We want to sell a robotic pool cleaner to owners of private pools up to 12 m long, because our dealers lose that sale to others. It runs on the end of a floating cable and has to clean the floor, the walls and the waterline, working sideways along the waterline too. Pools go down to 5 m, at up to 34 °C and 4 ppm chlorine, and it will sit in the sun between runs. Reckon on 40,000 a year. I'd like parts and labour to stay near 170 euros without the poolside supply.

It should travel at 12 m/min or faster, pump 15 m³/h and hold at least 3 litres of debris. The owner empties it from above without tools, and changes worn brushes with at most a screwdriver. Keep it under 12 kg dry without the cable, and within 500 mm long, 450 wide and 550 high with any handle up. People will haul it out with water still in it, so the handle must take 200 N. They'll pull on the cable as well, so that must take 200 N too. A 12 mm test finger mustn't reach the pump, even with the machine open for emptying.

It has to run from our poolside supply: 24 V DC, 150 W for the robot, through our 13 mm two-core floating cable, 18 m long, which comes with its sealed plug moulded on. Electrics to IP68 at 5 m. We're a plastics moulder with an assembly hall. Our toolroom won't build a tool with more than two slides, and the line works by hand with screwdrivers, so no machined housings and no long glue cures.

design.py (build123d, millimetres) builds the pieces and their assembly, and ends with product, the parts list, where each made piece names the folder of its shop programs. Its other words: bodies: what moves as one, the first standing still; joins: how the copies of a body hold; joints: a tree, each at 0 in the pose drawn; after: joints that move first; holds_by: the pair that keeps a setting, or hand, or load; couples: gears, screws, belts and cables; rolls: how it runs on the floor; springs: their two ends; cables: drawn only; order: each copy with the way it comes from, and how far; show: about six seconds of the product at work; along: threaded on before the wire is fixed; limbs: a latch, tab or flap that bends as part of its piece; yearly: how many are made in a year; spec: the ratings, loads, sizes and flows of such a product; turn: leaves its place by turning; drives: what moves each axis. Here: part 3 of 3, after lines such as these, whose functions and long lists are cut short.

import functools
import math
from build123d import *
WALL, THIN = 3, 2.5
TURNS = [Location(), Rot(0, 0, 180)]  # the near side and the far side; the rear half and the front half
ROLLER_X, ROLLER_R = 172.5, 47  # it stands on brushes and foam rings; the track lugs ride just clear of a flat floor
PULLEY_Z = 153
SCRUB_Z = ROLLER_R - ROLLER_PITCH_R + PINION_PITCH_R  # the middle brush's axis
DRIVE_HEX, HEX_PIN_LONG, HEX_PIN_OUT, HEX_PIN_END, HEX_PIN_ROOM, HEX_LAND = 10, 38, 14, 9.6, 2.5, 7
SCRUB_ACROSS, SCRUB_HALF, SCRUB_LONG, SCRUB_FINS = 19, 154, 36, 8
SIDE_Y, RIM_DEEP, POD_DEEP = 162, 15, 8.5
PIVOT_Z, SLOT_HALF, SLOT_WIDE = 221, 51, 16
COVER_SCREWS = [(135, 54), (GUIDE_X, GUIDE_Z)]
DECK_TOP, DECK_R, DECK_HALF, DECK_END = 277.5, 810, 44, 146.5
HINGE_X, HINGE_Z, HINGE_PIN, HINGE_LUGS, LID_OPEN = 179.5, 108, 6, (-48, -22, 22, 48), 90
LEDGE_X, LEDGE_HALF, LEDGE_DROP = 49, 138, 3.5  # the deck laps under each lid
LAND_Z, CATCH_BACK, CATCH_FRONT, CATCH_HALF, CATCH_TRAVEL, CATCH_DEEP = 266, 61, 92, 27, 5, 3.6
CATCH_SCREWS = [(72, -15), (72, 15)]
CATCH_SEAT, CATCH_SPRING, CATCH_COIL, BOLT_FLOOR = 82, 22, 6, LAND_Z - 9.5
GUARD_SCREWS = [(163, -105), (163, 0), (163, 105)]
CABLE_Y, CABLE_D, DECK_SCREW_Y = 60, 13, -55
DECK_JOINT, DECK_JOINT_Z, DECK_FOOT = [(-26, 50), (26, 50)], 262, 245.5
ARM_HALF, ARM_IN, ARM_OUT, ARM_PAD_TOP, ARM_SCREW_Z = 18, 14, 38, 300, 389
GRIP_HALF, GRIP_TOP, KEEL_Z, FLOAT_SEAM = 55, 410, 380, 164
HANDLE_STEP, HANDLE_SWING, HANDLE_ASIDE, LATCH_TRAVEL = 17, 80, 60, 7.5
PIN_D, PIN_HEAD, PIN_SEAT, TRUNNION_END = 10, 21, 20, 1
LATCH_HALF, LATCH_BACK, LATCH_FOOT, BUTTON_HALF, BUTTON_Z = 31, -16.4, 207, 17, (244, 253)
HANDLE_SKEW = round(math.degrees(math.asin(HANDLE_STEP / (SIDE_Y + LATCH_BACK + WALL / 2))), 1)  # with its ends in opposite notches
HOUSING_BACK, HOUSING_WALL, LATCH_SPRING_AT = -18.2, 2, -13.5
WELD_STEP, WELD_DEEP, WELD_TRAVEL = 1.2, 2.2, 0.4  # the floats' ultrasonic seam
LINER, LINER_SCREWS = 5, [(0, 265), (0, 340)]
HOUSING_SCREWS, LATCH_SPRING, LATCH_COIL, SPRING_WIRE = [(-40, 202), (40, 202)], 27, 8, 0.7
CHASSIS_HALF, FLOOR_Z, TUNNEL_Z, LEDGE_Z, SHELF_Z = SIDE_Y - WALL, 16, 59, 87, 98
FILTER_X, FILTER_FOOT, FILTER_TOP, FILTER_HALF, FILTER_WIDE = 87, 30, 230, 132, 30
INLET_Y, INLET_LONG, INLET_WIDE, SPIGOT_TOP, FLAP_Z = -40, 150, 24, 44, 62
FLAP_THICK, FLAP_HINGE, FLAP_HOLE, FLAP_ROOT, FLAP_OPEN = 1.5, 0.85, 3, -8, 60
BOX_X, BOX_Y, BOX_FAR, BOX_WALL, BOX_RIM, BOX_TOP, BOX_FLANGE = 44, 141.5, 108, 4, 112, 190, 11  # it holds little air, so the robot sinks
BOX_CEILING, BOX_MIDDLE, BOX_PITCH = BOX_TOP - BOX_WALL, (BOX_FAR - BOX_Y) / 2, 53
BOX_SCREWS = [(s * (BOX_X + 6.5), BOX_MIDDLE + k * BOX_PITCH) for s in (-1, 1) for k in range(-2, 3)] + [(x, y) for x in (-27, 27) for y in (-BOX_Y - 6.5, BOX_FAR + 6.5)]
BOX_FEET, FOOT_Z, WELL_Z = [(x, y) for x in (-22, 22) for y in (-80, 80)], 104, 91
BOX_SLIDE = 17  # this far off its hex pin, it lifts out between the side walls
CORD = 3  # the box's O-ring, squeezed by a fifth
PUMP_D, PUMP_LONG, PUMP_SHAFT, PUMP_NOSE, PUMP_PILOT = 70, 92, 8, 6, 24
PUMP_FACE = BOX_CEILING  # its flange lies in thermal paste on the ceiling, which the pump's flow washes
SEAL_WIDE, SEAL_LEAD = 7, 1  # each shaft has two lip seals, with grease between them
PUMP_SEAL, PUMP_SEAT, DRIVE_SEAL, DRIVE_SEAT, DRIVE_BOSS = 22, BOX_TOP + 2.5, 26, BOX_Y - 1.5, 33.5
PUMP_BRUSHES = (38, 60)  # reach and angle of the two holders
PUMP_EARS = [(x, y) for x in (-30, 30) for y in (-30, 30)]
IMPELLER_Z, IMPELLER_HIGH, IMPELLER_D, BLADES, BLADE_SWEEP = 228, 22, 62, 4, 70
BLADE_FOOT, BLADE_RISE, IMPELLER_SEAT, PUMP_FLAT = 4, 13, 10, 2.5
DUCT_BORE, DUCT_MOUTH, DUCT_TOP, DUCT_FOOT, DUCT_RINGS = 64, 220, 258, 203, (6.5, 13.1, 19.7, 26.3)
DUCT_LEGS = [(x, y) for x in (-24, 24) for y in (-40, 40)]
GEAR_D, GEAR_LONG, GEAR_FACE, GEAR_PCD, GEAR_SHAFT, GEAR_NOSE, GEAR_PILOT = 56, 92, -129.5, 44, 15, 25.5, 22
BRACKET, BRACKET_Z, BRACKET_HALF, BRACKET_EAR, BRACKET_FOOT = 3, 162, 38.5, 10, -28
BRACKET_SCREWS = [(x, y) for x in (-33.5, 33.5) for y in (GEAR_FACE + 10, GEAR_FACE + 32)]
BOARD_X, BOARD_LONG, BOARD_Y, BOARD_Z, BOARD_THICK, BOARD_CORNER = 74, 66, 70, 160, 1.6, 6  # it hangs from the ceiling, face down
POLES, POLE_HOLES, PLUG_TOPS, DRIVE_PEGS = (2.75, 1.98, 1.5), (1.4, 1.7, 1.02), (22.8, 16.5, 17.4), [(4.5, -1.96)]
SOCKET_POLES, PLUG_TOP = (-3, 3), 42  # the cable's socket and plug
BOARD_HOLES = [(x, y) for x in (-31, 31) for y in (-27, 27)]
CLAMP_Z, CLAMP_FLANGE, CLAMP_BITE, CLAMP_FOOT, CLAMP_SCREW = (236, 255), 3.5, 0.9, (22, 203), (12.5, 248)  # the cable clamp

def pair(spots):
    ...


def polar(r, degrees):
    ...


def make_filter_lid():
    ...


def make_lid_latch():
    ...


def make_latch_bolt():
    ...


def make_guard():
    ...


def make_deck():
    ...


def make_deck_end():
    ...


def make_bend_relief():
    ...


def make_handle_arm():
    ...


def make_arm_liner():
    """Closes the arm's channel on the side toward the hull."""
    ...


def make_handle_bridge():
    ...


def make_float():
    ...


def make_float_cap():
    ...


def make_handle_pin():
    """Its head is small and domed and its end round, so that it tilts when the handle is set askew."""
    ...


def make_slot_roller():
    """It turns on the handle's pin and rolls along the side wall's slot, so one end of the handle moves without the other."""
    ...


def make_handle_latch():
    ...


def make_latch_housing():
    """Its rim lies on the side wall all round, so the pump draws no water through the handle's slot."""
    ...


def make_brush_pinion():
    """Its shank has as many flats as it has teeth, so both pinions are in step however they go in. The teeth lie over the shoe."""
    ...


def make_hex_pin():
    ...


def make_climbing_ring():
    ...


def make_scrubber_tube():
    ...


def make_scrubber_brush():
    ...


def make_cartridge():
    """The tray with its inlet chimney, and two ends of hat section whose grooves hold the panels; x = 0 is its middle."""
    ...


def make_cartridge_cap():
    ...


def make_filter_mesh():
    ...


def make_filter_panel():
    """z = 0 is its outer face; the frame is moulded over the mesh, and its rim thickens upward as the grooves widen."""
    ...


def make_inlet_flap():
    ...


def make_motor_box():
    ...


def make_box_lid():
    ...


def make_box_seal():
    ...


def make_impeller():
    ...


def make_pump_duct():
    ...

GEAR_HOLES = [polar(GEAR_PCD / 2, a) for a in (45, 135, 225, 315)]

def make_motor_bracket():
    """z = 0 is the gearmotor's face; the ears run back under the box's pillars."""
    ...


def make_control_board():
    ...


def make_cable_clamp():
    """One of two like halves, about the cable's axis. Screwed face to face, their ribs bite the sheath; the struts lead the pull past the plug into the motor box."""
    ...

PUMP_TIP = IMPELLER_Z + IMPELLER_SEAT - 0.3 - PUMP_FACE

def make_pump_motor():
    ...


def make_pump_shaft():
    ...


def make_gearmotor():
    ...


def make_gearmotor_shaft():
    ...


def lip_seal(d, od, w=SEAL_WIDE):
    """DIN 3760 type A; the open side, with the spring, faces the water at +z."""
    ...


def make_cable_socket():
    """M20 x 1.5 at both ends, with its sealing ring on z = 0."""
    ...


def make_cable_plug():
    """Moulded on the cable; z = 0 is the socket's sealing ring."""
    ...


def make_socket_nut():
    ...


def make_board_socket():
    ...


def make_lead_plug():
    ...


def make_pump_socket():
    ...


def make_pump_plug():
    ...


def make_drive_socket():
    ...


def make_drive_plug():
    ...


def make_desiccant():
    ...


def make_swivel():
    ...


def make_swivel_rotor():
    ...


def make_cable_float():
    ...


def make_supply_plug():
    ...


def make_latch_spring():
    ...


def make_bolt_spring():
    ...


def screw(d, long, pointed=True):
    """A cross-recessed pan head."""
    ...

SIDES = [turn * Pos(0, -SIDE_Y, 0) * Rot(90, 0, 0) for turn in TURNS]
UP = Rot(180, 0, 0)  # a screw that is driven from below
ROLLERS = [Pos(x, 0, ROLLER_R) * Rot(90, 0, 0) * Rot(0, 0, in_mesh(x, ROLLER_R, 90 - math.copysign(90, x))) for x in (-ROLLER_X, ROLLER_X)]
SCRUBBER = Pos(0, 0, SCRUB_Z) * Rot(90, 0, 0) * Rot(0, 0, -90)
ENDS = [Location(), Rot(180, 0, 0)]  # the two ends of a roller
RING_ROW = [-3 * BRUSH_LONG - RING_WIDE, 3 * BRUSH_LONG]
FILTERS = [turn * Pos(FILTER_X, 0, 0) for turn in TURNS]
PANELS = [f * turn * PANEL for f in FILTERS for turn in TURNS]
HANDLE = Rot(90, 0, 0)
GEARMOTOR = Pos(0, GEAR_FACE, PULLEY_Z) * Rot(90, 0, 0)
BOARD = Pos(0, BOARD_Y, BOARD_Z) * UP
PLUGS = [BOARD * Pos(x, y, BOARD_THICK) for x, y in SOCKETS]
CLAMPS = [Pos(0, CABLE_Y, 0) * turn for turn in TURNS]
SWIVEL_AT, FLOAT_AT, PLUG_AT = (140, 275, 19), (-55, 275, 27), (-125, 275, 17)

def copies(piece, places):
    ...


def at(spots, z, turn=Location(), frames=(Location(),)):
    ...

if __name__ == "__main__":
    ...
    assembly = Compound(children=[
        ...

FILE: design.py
        *copies(make_climbing_ring(), [r * Pos(0, 0, z) for r in ROLLERS for z in RING_ROW]),  # Climbing ring
        SCRUBBER * make_scrubber_tube(),  # Scrubber tube-1
        *copies(make_scrubber_brush(), [SCRUBBER * Pos(0, 0, k * SCRUB_LONG) for k in range(-4, 4)]),  # Scrubber brush
        *copies(make_brush_pinion(), [SCRUBBER * e * Pos(0, 0, SIDE_Y) for e in ENDS]),  # Brush pinion
        *copies(make_guard(), TURNS),  # Guard
        *copies(screw(3.5, 13), at(GUARD_SCREWS, SHELF_Z, UP, TURNS)),  # Guard screw
        *copies(make_filter_lid(), TURNS),  # Filter lid
        *copies(make_lid_latch(), TURNS),  # Lid latch
        *copies(make_latch_bolt(), TURNS),  # Latch bolt
        *copies(screw(2.9, 9.5), at(CATCH_SCREWS, BOLT_FLOOR - 2, UP, TURNS)),  # Bolt screw
        *copies(make_bolt_spring(), at([(CATCH_SEAT - CATCH_SPRING, 0)], BOLT_FLOOR + 3.1, Rot(0, 90, 0), TURNS)),  # Bolt spring
        Location() * make_deck(),  # Deck-1
        Location() * make_deck_end(),  # Deck end-1
        *copies(screw(2.9, 9.5), at(DECK_JOINT, DECK_JOINT_Z - THIN, UP)),  # Joint screw
        Pos(0, DECK_SCREW_Y, DECK_JOINT_Z + 3 + THIN) * screw(3.5, 13),  # Deck screw-1
        Pos(0, CABLE_Y, DECK_TOP - CABLE_Y ** 2 / (2 * DECK_R)) * Rot(-math.degrees(CABLE_Y / DECK_R), 0, 0) * make_bend_relief(),  # Bend relief-1
        HANDLE * make_handle_bridge(),  # Handle bridge-1
        *copies(make_handle_arm(), SIDES),  # Handle arm
        *copies(make_arm_liner(), SIDES),  # Arm liner
        *copies(screw(2.9, 9.5), at(LINER_SCREWS, ARM_IN + LINER - 2, UP, SIDES)),  # Liner screw
        *copies(screw(4.2, 16), [s * Pos(0, z, u) for s in SIDES for z, u in ((ARM_SCREW_Z, ARM_IN + 12 + THIN), (PIVOT_Z, PIN_SEAT + THIN))]),  # Arm screw
        *copies(make_float(), [t * HANDLE * Pos(0, 0, FLOAT_SEAM) * Rot(0, 180, 0) for t in TURNS]),  # Float
        *copies(make_float_cap(), [t * HANDLE * Pos(0, 0, FLOAT_SEAM + WELD_TRAVEL) for t in TURNS]),  # Float cap
        *copies(make_handle_pin(), at([(0, PIVOT_Z)], 0, frames=SIDES)),  # Handle pin
        *copies(make_slot_roller(), at([(0, PIVOT_Z)], 0, frames=SIDES)),  # Slot roller
        *copies(make_handle_latch(), SIDES),  # Handle latch
        *copies(make_latch_housing(), SIDES),  # Latch housing
        *copies(screw(3.5, 13), at(HOUSING_SCREWS, HOUSING_BACK - HOUSING_WALL, UP, SIDES)),  # Housing screw
        *copies(make_latch_spring(), at([(0, LATCH_FOOT - LATCH_SPRING)], LATCH_SPRING_AT, Rot(-90, 0, 0), SIDES)),  # Latch spring
        *copies(make_cartridge(), FILTERS),  # Cartridge
        *copies(make_cartridge_cap(), FILTERS),  # Cartridge cap
        *copies(make_filter_panel(), PANELS),  # Filter panel
        *copies(make_filter_mesh(), PANELS),  # Filter mesh
        *copies(make_inlet_flap(), at([(0, 0)], FLAP_Z, frames=FILTERS)),  # Inlet flap
        Location() * make_motor_box(),  # Motor box-1
        Location() * make_box_lid(),  # Box lid-1
        Pos(0, 0, BOX_RIM - 0.4 * CORD) * make_box_seal(),  # Box seal-1
        *copies(screw(3.5, 16), at(BOX_SCREWS, BOX_RIM - BOX_WALL, UP)),  # Box screw
        *copies(screw(4.2, 16), at(BOX_FEET, FOOT_Z - WALL, UP)),  # Foot screw
        Pos(0, 0, BOX_RIM) * make_desiccant(),  # Desiccant-1
        Pos(0, 0, PUMP_FACE) * make_pump_motor(),  # Pump motor-1
        Pos(0, 0, PUMP_FACE) * make_pump_shaft(),  # Pump shaft-1
        *copies(screw(3.5, 16), at(PUMP_EARS, PUMP_FACE - 4, UP)),  # Pump screw
        *copies(lip_seal(PUMP_SHAFT, PUMP_SEAL), [Pos(0, 0, PUMP_SEAT + k * SEAL_WIDE) for k in (0, 1)]),  # Pump seal
        Pos(0, 0, IMPELLER_Z) * make_impeller(),  # Impeller-1
        Pos(0, 0, IMPELLER_Z + IMPELLER_SEAT + THIN) * screw(3, 10, False),  # Impeller screw-1
        Location() * make_pump_duct(),  # Pump duct-1
        *copies(screw(3.5, 13), at(DUCT_LEGS, DUCT_FOOT + THIN)),  # Duct screw
        GEARMOTOR * make_gearmotor(),  # Gearmotor-1
        GEARMOTOR * Rot(0, 0, 90) * make_gearmotor_shaft(),  # Gearmotor shaft-1
        GEARMOTOR * make_motor_bracket(),  # Motor bracket-1
        *copies(screw(5, 10, False), at(GEAR_HOLES, BRACKET, frames=[GEARMOTOR])),  # Gearmotor screw
        *copies(screw(3.5, 13), at(BRACKET_SCREWS, BRACKET_Z - BRACKET, UP)),  # Bracket screw
        *copies(lip_seal(GEAR_SHAFT, DRIVE_SEAL), [Pos(0, -DRIVE_SEAT - k * SEAL_WIDE, PULLEY_Z) * Rot(90, 0, 0) for k in (0, 1)]),  # Drive seal
        SIDES[0] * Pos(0, PULLEY_Z, HEX_PIN_OUT - HEX_PIN_LONG - 0.15) * Rot(0, 0, 90) * make_hex_pin(),  # Hex pin-1
        BOARD * make_control_board(),  # Control board-1
        *copies(screw(2.9, 9.5), at(BOARD_HOLES, BOARD_THICK, frames=[BOARD])),  # Board screw
        PLUGS[0] * make_pump_socket(),  # Pump socket-1
        PLUGS[0] * make_pump_plug(),  # Pump plug-1
        PLUGS[1] * make_board_socket(),  # Board socket-1
        PLUGS[1] * make_lead_plug(),  # Lead plug-1
        PLUGS[2] * make_drive_socket(),  # Drive socket-1
        PLUGS[2] * make_drive_plug(),  # Drive plug-1
        Pos(0, CABLE_Y, BOX_TOP) * make_cable_socket(),  # Cable socket-1
        Pos(0, CABLE_Y, BOX_CEILING) * make_socket_nut(),  # Socket nut-1
        Pos(0, CABLE_Y, BOX_TOP) * make_cable_plug(),  # Cable plug-1
        *copies(make_cable_clamp(), CLAMPS),  # Cable clamp
        *copies(screw(3.5, 16), [c * Pos(CLAMP_FLANGE, *CLAMP_SCREW) * Rot(0, 90, 0) for c in CLAMPS]),  # Clamp screw
        *copies(screw(3.5, 13), [c * Pos(CLAMP_FOOT[0], 0, CLAMP_FOOT[1] + CLAMP_FLANGE) for c in CLAMPS]),  # Anchor screw
        Pos(SWIVEL_AT) * Rot(0, -90, 0) * make_swivel(),  # Swivel-1
        Pos(SWIVEL_AT) * Rot(0, -90, 0) * make_swivel_rotor(),  # Swivel rotor-1
        Pos(FLOAT_AT) * Rot(0, 90, 0) * make_cable_float(),  # Cable float-1
        Pos(PLUG_AT) * Rot(0, -90, 0) * make_supply_plug(),  # Supply plug-1
    ])


def made(name, material, finish, **more):
    return {name: {"folder": name.lower().replace(" ", "_"), "material": material, "finish": finish, **more}}


def some(name, *numbers):
    return [f"{name}-{n}" for n in numbers]


def every(name, count, first=1):
    return some(name, *range(first, first + count))


def put(what, way=None, travel=40):
    return {"put": [what] if isinstance(what, str) else what, **({"from": way, "travel": travel} if way else {})}


def group(name, *steps):
    return {"group": name, "steps": list(steps)}


def hinge(name, spot, axis=(0, 1, 0), on="frame", **more):
    return {"name": name, "type": "hinge", "on": on, "moves": name, "at": list(spot), "axis": list(axis), **more}


def slide(name, spot, axis, travel, on="frame", **more):
    return {"name": name, "type": "slide", "on": on, "moves": name, "at": list(spot), "axis": list(axis), "range": [0, travel], **more}


def wire(finish, *spots, d=2.2):
    """A lead on the frame through these points."""
    ways = [(Vector(b) - Vector(a)).normalized() for a, b in zip(spots[:1] + spots[:-1], spots[1:] + spots[-1:])]
    return {"d": d, "finish": finish, "through": [["frame", list(p), list(w)] for p, w in zip(spots, ways)]}


BLUE, BLACK, GREY, PALE = "#0b84b5 plastic", "#0b0b0c plastic", "#8b8d8f plastic", "#c9cacb plastic"
ABOVE, BELOW = [0, 0, 1], [0, 0, -1]
SIDE_WAYS = {1: [0, -1, 0], 2: [0, 1, 0]}
HALVES = {1: ("rear", 1), 2: ("front", -1)}
CONNECTORS = [("Pump socket-1", "Pump plug-1"), ("Board socket-1", "Lead plug-1"), ("Drive socket-1", "Drive plug-1")]
LOOP_Z = 126
BRUSH_AT, BRUSH_Z = polar(PUMP_BRUSHES[0] - 1, PUMP_BRUSHES[1]), PUMP_FACE - PUMP_LONG + 15
TERMINAL_Y, TERMINAL_Z = GEAR_FACE + GEAR_LONG + 4, PULLEY_Z - 10


def lead(colour, socket, pole, *spots):
    """From a plug under the board, in a loop that gives the fingers room, and on through these points."""
    x, y, z = (PLUGS[socket] * Pos(pole * min(POLES[socket], 2.1), 0, PLUG_TOPS[socket])).position
    return wire(f"{colour} plastic", (x, y, z), (x, y, z - 4), (x, y - 9, LOOP_Z), (x, y - 22, LOOP_Z), *spots)


def roller_steps(n):
    near, far = SIDE_WAYS[1], SIDE_WAYS[2]
    b = 8 * (n - 1)
    row = [*some("Roller brush", b + 1), f"Climbing ring-{2 * n - 1}", *every("Roller brush", 6, b + 2), f"Climbing ring-{2 * n}", f"Roller brush-{b + 8}"]
    return [group(f"roller {n}", put(f"Roller tube-{n}"), put(f"Roller plug-{2 * n}", far), *[put(c, near, 310) for c in row], put(f"Roller plug-{2 * n - 1}", near)),
            put(f"@roller {n}", BELOW, 110)]


def cartridge_steps(n):
    panels = [step for k in (2 * n - 1, 2 * n) for step in (
        group(f"panel {k}", put(f"Filter mesh-{k}"), put(f"Filter panel-{k}", ABOVE, 210)),  # moulded over the mesh
        put(f"@panel {k}", ABOVE, 210))]
    return [group(f"cartridge {n}", put(f"Cartridge-{n}"), put(f"Inlet flap-{n}", ABOVE, 180), *panels, put(f"Cartridge cap-{n}", ABOVE)), put(f"@cartridge {n}", ABOVE, 260)]

def lid_steps(n):
    s = HALVES[n][1]
    return [group(f"bolt {n}", put(f"Latch bolt-{n}"), put(f"Bolt spring-{n}", ABOVE, 15)),
            group(f"lid {n}", put(f"Filter lid-{n}"), put(f"Lid latch-{n}", ABOVE, 25), put(f"@bolt {n}", BELOW, 190), put(every("Bolt screw", 2, 2 * n - 1), BELOW, 190)),
            {"put": [f"@lid {n}"], "turn": {"at": [s * LEDGE_X, 0, LAND_Z - WALL], "axis": [0, -s, 0], "angle": 2}, "path": [[s * CATCH_TRAVEL, 0, 0], [0, 0, 200]]},
            put(f"Guard-{n}", [s, 0, 0], 60), put(every("Guard screw", 3, 3 * n - 2), BELOW, 110)]


def wall_steps(n):
    out, inward = SIDE_WAYS[n], SIDE_WAYS[3 - n]
    return [group(f"housing {n}", put(f"Latch housing-{n}"), put(f"Latch spring-{n}", out, 30), put(f"Handle latch-{n}", out, 40)),
            group(f"wall {n}", put(f"Side wall-{n}"), put(every("Bush", 4, 4 * n - 3), out), put(f"Handle pin-{n}", inward, 50), put(f"@housing {n}", inward),
                  put(every("Housing screw", 2, 2 * n - 1), inward)),
            put(f"@wall {n}", out, 50), put(every("Wall screw", 6, 6 * n - 5), out)]


def track_steps(n):
    out = SIDE_WAYS[n]
    trim = [put("Trim float-1", out), put("Hex pin-1", out, 60)] if n == 1 else [put("Trim weight-1", out), put(every("Trim screw", 2), out)]
    return [put([f"Brush pinion-{n}", *some("Roller wheel", n, n + 2)], out, 70), put(every("Guide wheel", 2, 2 * n - 1), out), *trim, put(f"Centre pulley-{n}", out, 70),
            {"put": [f"Track-{n}"], "in_place": "wound"},  # stretched over the last wheel's flange while the roller is turned
            put(f"Side cover-{n}", out, 50), put(every("Cover screw", 4, 4 * n - 3), out)]


def roller_copies(n):
    return [f"Roller tube-{n}", *[c for name, k in (("Roller wheel", 2), ("Roller plug", 2), ("Climbing ring", 2), ("Roller brush", 8)) for c in every(name, k, k * (n - 1) + 1)]]


def on_track(follows, drive, wheels, side, **more):
    return {"follows": follows, "drive": drive, "between": wheels[::-1], "belt": f"Track-{side}", **more}


PUMP = "brushed DC pump motor 70 mm, 24 V, 2800 rpm, 0.25 N m, 95 W, class F with thermal cut-out, ball bearings, stainless shaft with hard-chromed seal land"
DRIVE = "DC gear motor 56 mm, 24 V, 60 rpm, 4 N m, 51:1 gearbox, socket shaft with hard-chromed seal land"

product = {
    "name": "Robotic pool cleaner",
    "yearly": 40000,
    "pieces": {
        **made("Chassis", "ABS", BLACK), **made("Side wall", "ASA", BLUE), **made("Side cover", "ASA", BLUE), **made("Guard", "PP", GREY),
        **made("Filter lid", "ASA", BLACK), **made("Lid latch", "acetal (POM)", PALE), **made("Latch bolt", "acetal (POM)", PALE),
        **made("Deck", "ASA", BLUE), **made("Deck end", "ASA", BLUE), **made("Bend relief", "TPU", "#26282b plastic"),
        **made("Handle bridge", "ASA", BLUE), **made("Handle arm", "ASA", BLUE), **made("Arm liner", "ASA", BLUE), **made("Float", "ASA", BLUE), **made("Float cap", "ASA", BLUE),
        **made("Handle pin", "acetal (POM)", GREY), **made("Slot roller", "HDPE", GREY),
        **made("Handle latch", "acetal (POM)", GREY), **made("Latch housing", "ABS", BLUE),
        **made("Latch spring", "stainless steel 304", "stainless steel"), **made("Bolt spring", "stainless steel 304", "stainless steel"),
        **made("Track", "TPU", GREY), **made("Centre pulley", "acetal (POM)", PALE), **made("Guide wheel", "acetal (POM)", PALE),
        **made("Roller wheel", "acetal (POM)", PALE), **made("Brush pinion", "acetal (POM)", PALE), **made("Bush", "HDPE", "white plastic"),
        **made("Hex pin", "stainless steel 316", "stainless steel"), **made("Roller tube", "PVC", GREY), **made("Roller plug", "ABS", PALE),
        **made("Roller brush", "TPE", GREY), **made("Climbing ring", "foam", "#a9aaa8 plastic"),  # PVA foam
        **made("Scrubber tube", "PVC", PALE), **made("Scrubber brush", "TPE", GREY), **made("Drain valve", "rubber EPDM", "black rubber"),
        **made("Cartridge", "PP", PALE), **made("Cartridge cap", "PP", PALE), **made("Filter panel", "PP", GREY), **made("Filter mesh", "fabric", "white fabric"),
        **made("Inlet flap", "rubber EPDM", "black rubber"), **made("Motor box", "PP-GF30", BLACK), **made("Box lid", "PP-GF30", BLACK),
        **made("Impeller", "PP-GF30", BLACK), **made("Pump duct", "ABS", BLACK), **made("Motor bracket", "galvanised steel DX51D", "zinc steel"),
        **made("Control board", "FR4", "green"), **made("Cable clamp", "PP-GF30", BLACK),
        **made("Trim float", "foam", "white plastic"), **made("Trim weight", "stainless steel 316", "stainless steel"),
        "Pump motor": {"bought": PUMP, "material": "steel", "finish": "zinc steel", "grams": 1550},
        "Pump shaft": {"bought": PUMP, "material": "stainless steel 316", "finish": "stainless steel", "grams": 50,
                       "threads": [{"male": False, "d": 3, "pitch": 0.5, "from": [0, 0, PUMP_TIP], "to": [0, 0, PUMP_TIP - 10]}]},
        "Gearmotor": {"bought": DRIVE, "material": "steel", "finish": "zinc steel", "grams": 1150,
                      "threads": [{"male": False, "d": 5, "pitch": 0.8, "from": [x, y, 0], "to": [x, y, -10]} for x, y in GEAR_HOLES]},
        "Gearmotor shaft": {"bought": DRIVE, "material": "stainless steel 316", "finish": "stainless steel", "grams": 46},
        "Pump seal": {"bought": "rotary shaft seal 8 x 22 x 7, type A, nbr, stainless spring, for 1 bar at 3000 rpm", "material": "rubber NBR", "finish": "black rubber", "grams": 5},
        "Drive seal": {"bought": "rotary shaft seal 15 x 26 x 7, type A, nbr, stainless spring", "material": "rubber NBR", "finish": "black rubber", "grams": 5},
        "Box seal": {"bought": "O-ring 202 x 3 NBR, laid in its groove", "material": "rubber NBR", "finish": "black rubber", "grams": 7},
        "Cable socket": {"bought": "keyed bulkhead socket M20 x 1.5 with sealing ring, 2 poles, 30 V 10 A, IP68", "material": "PBT-GF30", "finish": BLACK, "grams": 14,
                         "threads": [{"male": True, "d": 20, "pitch": 1.5, "from": [0, 0, a], "to": [0, 0, b]} for a, b in ((0, -12), (5, 16))]},
        "Socket nut": {"bought": "locknut M20 x 1.5, nylon", "material": "PA6", "finish": BLACK, "grams": 2,
                       "threads": [{"male": False, "d": 20, "pitch": 1.5, "from": [0, 0, 0], "to": [0, 0, -6]}]},
        "Cable plug": {"bought": "sealed 2-pole plug with coupling nut M20 x 1.5, moulded on 13 mm floating cable, 10 A, IP68", "material": "PBT-GF30", "finish": BLACK, "grams": 18,
                       "threads": [{"male": False, "d": 20, "pitch": 1.5, "from": [0, 0, 6.5], "to": [0, 0, 16]}]},
        "Board socket": {"bought": "JST VH header B2P-VH, 2 poles, 10 A", "material": "PA6", "finish": "white plastic", "grams": 0.6},
        "Lead plug": {"bought": "JST VH plug VHR-2N, 2 poles, 10 A", "material": "PA6", "finish": "white plastic", "grams": 0.8},
        "Pump socket": {"bought": "Molex Mini-Fit Jr header 5566-02A, 2 poles, 9 A", "material": "PA6", "finish": "white plastic", "grams": 0.9},
        "Pump plug": {"bought": "Molex Mini-Fit Jr plug 5557-02R, 2 poles, 9 A", "material": "PA6", "finish": "white plastic", "grams": 1},
        "Drive socket": {"bought": "Molex Micro-Fit header 43650-0215, 2 poles, 5 A", "material": "PA6", "finish": BLACK, "grams": 0.5},
        "Drive plug": {"bought": "Molex Micro-Fit plug 43645-0200, 2 poles, 5 A", "material": "PA6", "finish": BLACK, "grams": 0.5},
        "Desiccant": {"bought": "desiccant sachet 20 g", "material": "fabric", "finish": "#e0a050 paint", "grams": 20},
        "Swivel": {"bought": "cable swivel, 2-pole slip ring, 30 V 8 A, IP68", "material": "acetal (POM)", "finish": "white plastic", "grams": 90},
        "Swivel rotor": {"bought": "cable swivel, 2-pole slip ring, 30 V 8 A, IP68", "material": "acetal (POM)", "finish": "white plastic", "grams": 40},
        "Cable float": {"bought": "ball float 54 mm for 13 mm cable", "material": "HDPE", "finish": "#3f7fd0 plastic", "grams": 15},
        "Supply plug": {"bought": "keyed 2-pole plug with locking collar, 30 V 10 A, IP67", "material": "PA6", "finish": BLACK, "grams": 45},
        **{f"{name} screw": {"bought": size, "material": "stainless steel 316", "finish": "stainless steel"} for size, names in {
            "TAPPING 4.2x16": ("Wall", "Cover", "Arm", "Foot", "Trim"), "TAPPING 3.5x13": ("Guard", "Deck", "Housing", "Duct", "Bracket", "Anchor"), "TAPPING 3.5x16": ("Box", "Pump", "Clamp"),
            "TAPPING 2.9x9.5": ("Bolt", "Joint", "Board", "Liner"), "ISO7045 M3x10": ("Impeller",), "ISO7045 M5x10": ("Gearmotor",)}.items() for name in names},
    },
    "bodies": {
        "frame": ["Chassis-1"],
        "drive": ["Gearmotor shaft-1", "Hex pin-1", "Centre pulley-1"],
        "idler": ["Centre pulley-2"],
        "front roller": roller_copies(1),
        "rear roller": roller_copies(2),
        **{f"guide {n}": [f"Guide wheel-{n}"] for n in (1, 2, 3, 4)},
        "scrubber": ["Scrubber tube-1", *every("Scrubber brush", 8), *every("Brush pinion", 2)],
        "impeller": ["Pump shaft-1", "Impeller-1", "Impeller screw-1"],
        "trunnion": ["Slot roller-1"],
        "handle": ["Handle bridge-1", "Slot roller-2", *every("Arm screw", 4), *every("Liner screw", 4),
                   *[c for name in ("Handle arm", "Arm liner", "Float", "Float cap", "Handle pin") for c in every(name, 2)]],
        "swivel": ["Swivel rotor-1"],
        "near button": ["Handle latch-1"],
        "far button": ["Handle latch-2"],
        **{f"{end} lid": [f"Filter lid-{n}", f"Bolt spring-{n}"] for n, (end, _) in HALVES.items()},
        **{f"{end} latch": [f"Lid latch-{n}", f"Latch bolt-{n}", *every("Bolt screw", 2, 2 * n - 1)] for n, (end, _) in HALVES.items()},
        **{f"{end} cartridge": [f"Cartridge-{n}", f"Cartridge cap-{n}", f"Inlet flap-{n}", *every("Filter panel", 2, 2 * n - 1), *every("Filter mesh", 2, 2 * n - 1)]
           for n, (end, _) in HALVES.items()},
    },
    "joins": [
        *[[f"Bush-{k + 1}", f"Side wall-{k // 4 + 1}", "snap"] for k in range(8)],
        *[[f"Climbing ring-{k + 1}", f"Roller tube-{k // 2 + 1}", "press"] for k in range(4)],
        *[[c, "Scrubber tube-1", "press"] for c in every("Scrubber brush", 8)],
        *[[f"Filter panel-{k}", f"Filter mesh-{k}", "overmould"] for k in (1, 2, 3, 4)],
        *[join for n in (1, 2) for join in ([f"Float cap-{n}", f"Float-{n}", "weld"], [f"Drain valve-{n}", "Chassis-1", "snap"],  # the weld is ultrasonic
                                            [f"Cartridge cap-{n}", f"Cartridge-{n}", "snap"], [f"Inlet flap-{n}", f"Cartridge-{n}", "snap"])],
        *[[socket, "Control board-1", "solder"] for socket, _ in CONNECTORS],
        *[[plug, socket, "press"] for socket, plug in CONNECTORS],  # each also latches
        *[[c, "Motor box-1", "press"] for c in every("Pump seal", 2) + every("Drive seal", 2)], ["Desiccant-1", "Box lid-1", "press"], ["Trim float-1", "Side wall-1", "press"],
        ["Impeller screw-1", "Pump shaft-1", "glue"], *[[c, "Gearmotor-1", "glue"] for c in every("Gearmotor screw", 4)],  # thread locker
    ],
    "joints": [
        hinge("drive", (0, -SIDE_Y, PULLEY_Z)),
        hinge("idler", (0, SIDE_Y, PULLEY_Z)),
        hinge("front roller", (-ROLLER_X, -SIDE_Y, ROLLER_R)),
        hinge("rear roller", (ROLLER_X, -SIDE_Y, ROLLER_R)),
        *[hinge(f"guide {k + 1}", place.position) for k, place in enumerate(at(pair(COVER_SCREWS[1:]), 15, frames=SIDES))],
        hinge("scrubber", (0, -SIDE_Y, SCRUB_Z)),
        hinge("impeller", (0, 0, PUMP_FACE), ABOVE),
        hinge("swivel", SWIVEL_AT, (1, 0, 0)),
        *[slide(name, (0, s * (SIDE_Y + LATCH_BACK), PIVOT_Z), BELOW, LATCH_TRAVEL) for name, s in (("near button", -1), ("far button", 1))],
        # With the buttons down, the two trunnions slide into like notches, or into opposite ones: set askew so, the floats steer the robot along a wall.
        {"name": "trunnion", "type": "turn-slide", "on": "frame", "moves": "trunnion", "at": [0, 0, PIVOT_Z], "axis": [1, 0, 0], "about": ABOVE, "holds_by": "hand",
         "range": {"slide": [-HANDLE_STEP, HANDLE_STEP], "turn": [-HANDLE_SKEW, HANDLE_SKEW]}, "after": {"near button": LATCH_TRAVEL, "far button": LATCH_TRAVEL}},
        hinge("handle", (0, POD_DEEP / 2 - SIDE_Y, PIVOT_Z), on="trunnion", range=[-HANDLE_SWING, HANDLE_SWING], holds_by="hand"),  # in water its floats hold it up
        *[joint for end, s in HALVES.values() for joint in (
            hinge(f"{end} lid", (s * HINGE_X, HINGE_LUGS[-1] + 4, HINGE_Z), (0, s, 0), range=[0, LID_OPEN], after={f"{end} latch": CATCH_TRAVEL}, holds_by="hand"),
            slide(f"{end} latch", (s * CATCH_SCREWS[0][0], 0, LAND_Z), (s, 0, 0), CATCH_TRAVEL, f"{end} lid"),
            slide(f"{end} cartridge", (s * FILTER_X, 0, FILTER_FOOT), ABOVE, DECK_TOP - FILTER_FOOT, comes_out=True, holds_by="hand",
                  after={"handle": -s * HANDLE_ASIDE, f"{end} latch": CATCH_TRAVEL, f"{end} lid": LID_OPEN}))],
    ],
    "couples": [
        on_track("front roller", "drive", ["Centre pulley-1", "Roller wheel-1"], 1),
        on_track("rear roller", "drive", ["Centre pulley-1", "Roller wheel-3"], 1),
        on_track("scrubber", "drive", ["Centre pulley-1", "Brush pinion-1"], 1),
        *[on_track(f"guide {n}", "drive", ["Centre pulley-1", f"Guide wheel-{n}"], 1, crossed=True) for n in (1, 2)],
        on_track("idler", "scrubber", ["Brush pinion-2", "Centre pulley-2"], 2),
        *[on_track(f"guide {n}", f"{end} roller", [f"Roller wheel-{k}", f"Guide wheel-{n}"], 2, crossed=True) for n, end, k in ((3, "rear", 4), (4, "front", 2))],
    ],
    # The pump's suction lifts the flaps; they fall shut when it stops.
    "limbs": [{"name": f"{end} flap", "of": f"Inlet flap-{n}", "box": [[FLAP_ROOT, -FILTER_HALF, -0.5], [FILTER_WIDE, FILTER_HALF, FLAP_THICK + 1]],
               "at": [s * (FILTER_X + FLAP_ROOT), s * INLET_Y, FLAP_Z + FLAP_THICK / 2], "axis": [0, -s, 0], "range": [0, FLAP_OPEN]} for n, (end, s) in HALVES.items()],
    "drives": [
        {"joint": "drive", "by": ["Gearmotor-1", "Gearmotor shaft-1"], "rated": 4, "peak": 4.5, "speed": 360},  # 47 rpm at the rollers, 13.8 m/min
        {"joint": "impeller", "by": ["Pump motor-1", "Pump shaft-1"], "rated": 0.25, "peak": 0.4, "speed": 16800},
    ],
    "rolls": {"along": [1, 0, 0], "wheels": [["front roller", *some("Climbing ring", 1, 2)], ["rear roller", *some("Climbing ring", 3, 4)]], "driven_by": "front roller"},
    "springs": [
        *[{"copy": f"Latch spring-{n}", "from": ["frame", list((side * Pos(0, LATCH_FOOT - LATCH_SPRING, LATCH_SPRING_AT)).position)],
           "to": [name, list((side * Pos(0, LATCH_FOOT, LATCH_SPRING_AT)).position)]} for n, name, side in zip((1, 2), ("near button", "far button"), SIDES)],
        *[{"copy": f"Bolt spring-{n}", "from": [f"{end} latch", [s * (CATCH_SEAT - CATCH_SPRING), 0, BOLT_FLOOR + 3.1]], "to": [f"{end} lid", [s * CATCH_SEAT, 0, BOLT_FLOOR + 3.1]]}
          for n, (end, s) in HALVES.items()],
    ],
    # Supply: 24 V DC, 150 W, from the poolside unit, by supply plug, floating cable, swivel, cable plug and cable socket to J1.
    # Behind J1, a 6.3 A fuse feeds the pump, and a 3 A fuse the gearmotor and the logic.
    # The unit's switch cuts everything. There is no brake, encoder, fan or stop button.
    # 5 V, 10 mA, for the pump's gate driver, and 3.3 V, 15 mA, for the controller and the tilt sensor: from the board's two regulators.
    # The controller holds the robot's whole current to 6.25 A, which is 150 W; the pump starts first.
    # Pump motor, 4 A (soft start, 6.2 A at most): low-side transistor and shunt, socket J2, red and black leads.
    # Gearmotor, 0.8 A on a floor (2 A rated, limited to 2.25 A): full bridge with its current mirror, socket J3, red and white leads.
    "cables": [
        wire("#1f5fb0 plastic", (0, CABLE_Y, BOX_TOP + PLUG_TOP), (0, CABLE_Y, 250), (0, CABLE_Y, 270), (0, CABLE_Y + 3, 316), (8, 98, 358), (29, 170, 348), (44, 235, 275),
             (105, 268, 175), (190, 275, 95), (198, 275, 34), (160, *SWIVEL_AT[1:]), SWIVEL_AT, d=CABLE_D),
        wire("#1f5fb0 plastic", (SWIVEL_AT[0] - 140, *SWIVEL_AT[1:]), (FLOAT_AT[0] + 24, *FLOAT_AT[1:]), (FLOAT_AT[0] - 24, *FLOAT_AT[1:]), (PLUG_AT[0] + 15, *PLUG_AT[1:]), PLUG_AT, d=CABLE_D),
        *[lead(colour, 1, s, (s * 22, 44, 134), (s * 32, 29, 150), (s * 32, 29, 161), (s * 22, 38, 166), (s * 6, CABLE_Y - 6, 166), (x, CABLE_Y, BOX_TOP - 21), (x, CABLE_Y, BOX_TOP - 17))
          for colour, s, x in zip(("black", "red"), (-1, 1), SOCKET_POLES)],
        lead("red", 0, 1, (0, 52, 121), (BRUSH_AT[0], BRUSH_AT[1] + 4, 120), (BRUSH_AT[0], BRUSH_AT[1] + 1, 113), (*BRUSH_AT, BRUSH_Z)),
        lead("black", 0, -1, (-30, 40, 124), (-37.2, 0, 122), (-29, -25, 120), (-BRUSH_AT[0] - 1, -BRUSH_AT[1] - 1, 114), (-BRUSH_AT[0], -BRUSH_AT[1], BRUSH_Z)),
        lead("red", 2, -1, (0, 56, 132), (-27, 30, 139), (-37.2, 0, TERMINAL_Z), (-29, -25, TERMINAL_Z), (-19, TERMINAL_Y, TERMINAL_Z)),
        lead("white", 2, 1, (30, 40, 132), (37.2, 0, TERMINAL_Z), (29, -25, TERMINAL_Z), (19, TERMINAL_Y, TERMINAL_Z)),
    ],
    "order": [
        group("gearmotor", put(["Gearmotor-1", "Gearmotor shaft-1"]), put("Motor bracket-1", SIDE_WAYS[1], 70), put(every("Gearmotor screw", 4), SIDE_WAYS[1])),
        group("board", put("Control board-1"), put([socket for socket, _ in CONNECTORS], BELOW)),
        group("box lid", put("Box lid-1"), put("Box seal-1", ABOVE), put("Desiccant-1", ABOVE)),
        # The motors and the cable socket come with their leads and plugs on. All is plugged and tested in the open box; the lid carries no lead.
        group("motor unit", put("Motor box-1"), *[put(c, ABOVE) for c in every("Pump seal", 2)], *[put(c, SIDE_WAYS[1]) for c in every("Drive seal", 2)],
              put("Cable socket-1", ABOVE), put("Socket nut-1", BELOW, 90), {"put": ["@gearmotor"], "path": [[0, 19, 0], [0, 0, -90]]}, put(every("Bracket screw", 4), BELOW, 80),
              put(["Pump motor-1", "Pump shaft-1"], BELOW, 150), put(every("Pump screw", 4), BELOW, 110), put("@board", BELOW, 70), put(every("Board screw", 4), BELOW, 70),
              put([plug for _, plug in CONNECTORS], BELOW, 60), put("@box lid", BELOW, 70), put(every("Box screw", len(BOX_SCREWS)), BELOW, 60),
              put("Pump duct-1", ABOVE, 70), put(every("Duct screw", 4), ABOVE, 80), put("Impeller-1", ABOVE, 50), put("Impeller screw-1", ABOVE)),
        put("Chassis-1"), put(every("Drain valve", 2), BELOW), *wall_steps(1), *wall_steps(2),
        {"put": ["@motor unit"], "path": [[0, BOX_SLIDE, 0], [0, 0, 190]]}, put(every("Foot screw", 4), BELOW, 110), put("Cable plug-1", ABOVE, 80),
        *[put(f"Cable clamp-{n}", [s, 0, 0], 30) for n, (_, s) in HALVES.items()], *[put(f"Clamp screw-{n}", [s, 0, 0], 30) for n, (_, s) in HALVES.items()],
        put(every("Anchor screw", 2), ABOVE, 70),
        group("deck", put("Deck-1"), put("Bend relief-1", SIDE_WAYS[2]), put("Deck end-1", SIDE_WAYS[2]), put(every("Joint screw", 2), BELOW)),
        {"put": ["@deck"], "turn": {"at": [0, DECK_END + 5, DECK_FOOT], "axis": [1, 0, 0], "angle": -3}, "path": [[0, -7, 0.4], [0, 0, 50]]}, put("Deck screw-1", ABOVE),
        *cartridge_steps(1), *cartridge_steps(2), *lid_steps(1), *lid_steps(2),
        *roller_steps(1), *roller_steps(2),  # the robot lies on its back for these
        group("scrubber", put("Scrubber tube-1"), *[put(c, SIDE_WAYS[1], 310) for c in every("Scrubber brush", 8)]), put("@scrubber", BELOW, 70),
        *track_steps(1), *track_steps(2),
        *[group(f"float {n}", put(f"Float-{n}"), put(f"Float cap-{n}", SIDE_WAYS[n])) for n in (1, 2)],
        *[group(f"arm {n}", put(f"Handle arm-{n}"), put(f"Arm liner-{n}", SIDE_WAYS[3 - n]), put(every("Liner screw", 2, 2 * n - 1), SIDE_WAYS[3 - n])) for n in (1, 2)],
        group("handle", put("Handle bridge-1"), put("@float 1", SIDE_WAYS[1], 140), put("@float 2", SIDE_WAYS[2], 140), put("@arm 1", SIDE_WAYS[1]), put("Arm screw-1", SIDE_WAYS[1])),
        *[put(f"Slot roller-{n}", SIDE_WAYS[n]) for n in (1, 2)], put("@handle", SIDE_WAYS[1], 60), put("@arm 2", SIDE_WAYS[2], 60),
        put("Arm screw-2", SIDE_WAYS[1]), put(some("Arm screw", 3, 4), SIDE_WAYS[2]),
        put(["Swivel-1", "Swivel rotor-1"], ABOVE), put(["Cable float-1", "Supply plug-1"], ABOVE),
    ],
    "show": [
        {"move": {"near button": LATCH_TRAVEL, "far button": LATCH_TRAVEL}, "seconds": 0.3},
        {"move": {"trunnion.turn": HANDLE_SKEW}, "seconds": 0.4},
        {"move": {"near button": 0, "far button": 0}, "seconds": 0.3},
        {"move": {"drive": -360, "impeller": 2880}, "seconds": 1.3, "steady": True},
        {"move": {"drive": 0, "impeller": 5760}, "seconds": 1.3, "steady": True},
        {"move": {"near button": LATCH_TRAVEL, "far button": LATCH_TRAVEL}, "seconds": 0.2},
        {"move": {"trunnion.turn": 0}, "seconds": 0.3},
        {"move": {"near button": 0, "far button": 0}, "seconds": 0.2},
        {"move": {"handle": HANDLE_ASIDE, "front latch": CATCH_TRAVEL}, "seconds": 0.6},
        {"move": {"front lid": LID_OPEN}, "seconds": 0.6},
        {"move": {"front cartridge": 200}, "seconds": 0.6},
        {"move": {"front cartridge": 0}, "seconds": 0.5},
        {"move": {"front lid": 0}, "seconds": 0.5},
        {"move": {"front latch": 0, "handle": 0}, "seconds": 0.6},
    ],
    "spec": {"grams": 10000, "volts": 24, "watts": 150, "ip": 68,
             "loads": [{"on": "Handle bridge-1", "newtons": 200, "way": ABOVE, "at": [0, 0, KEEL_Z]},  # lifted out full of water
                       {"on": "Cable clamp-1", "newtons": 200, "way": ABOVE, "at": [0, CABLE_Y, CLAMP_SCREW[1]]},  # or hauled up by its cable
                       {"in": "Motor box-1", "bar": 0.5}, {"in": "Float-1", "bar": 0.5}],  # 5 m deep
             "flows": [{"of": "water", "bar": 0.05, "in": [s * FILTER_X, s * INLET_Y, FLOOR_Z + 5], "out": [*polar(14, 22), DECK_TOP - 4], "open": {f"{end} flap": FLAP_OPEN}}
                       for end, s in HALVES.values()]},
}
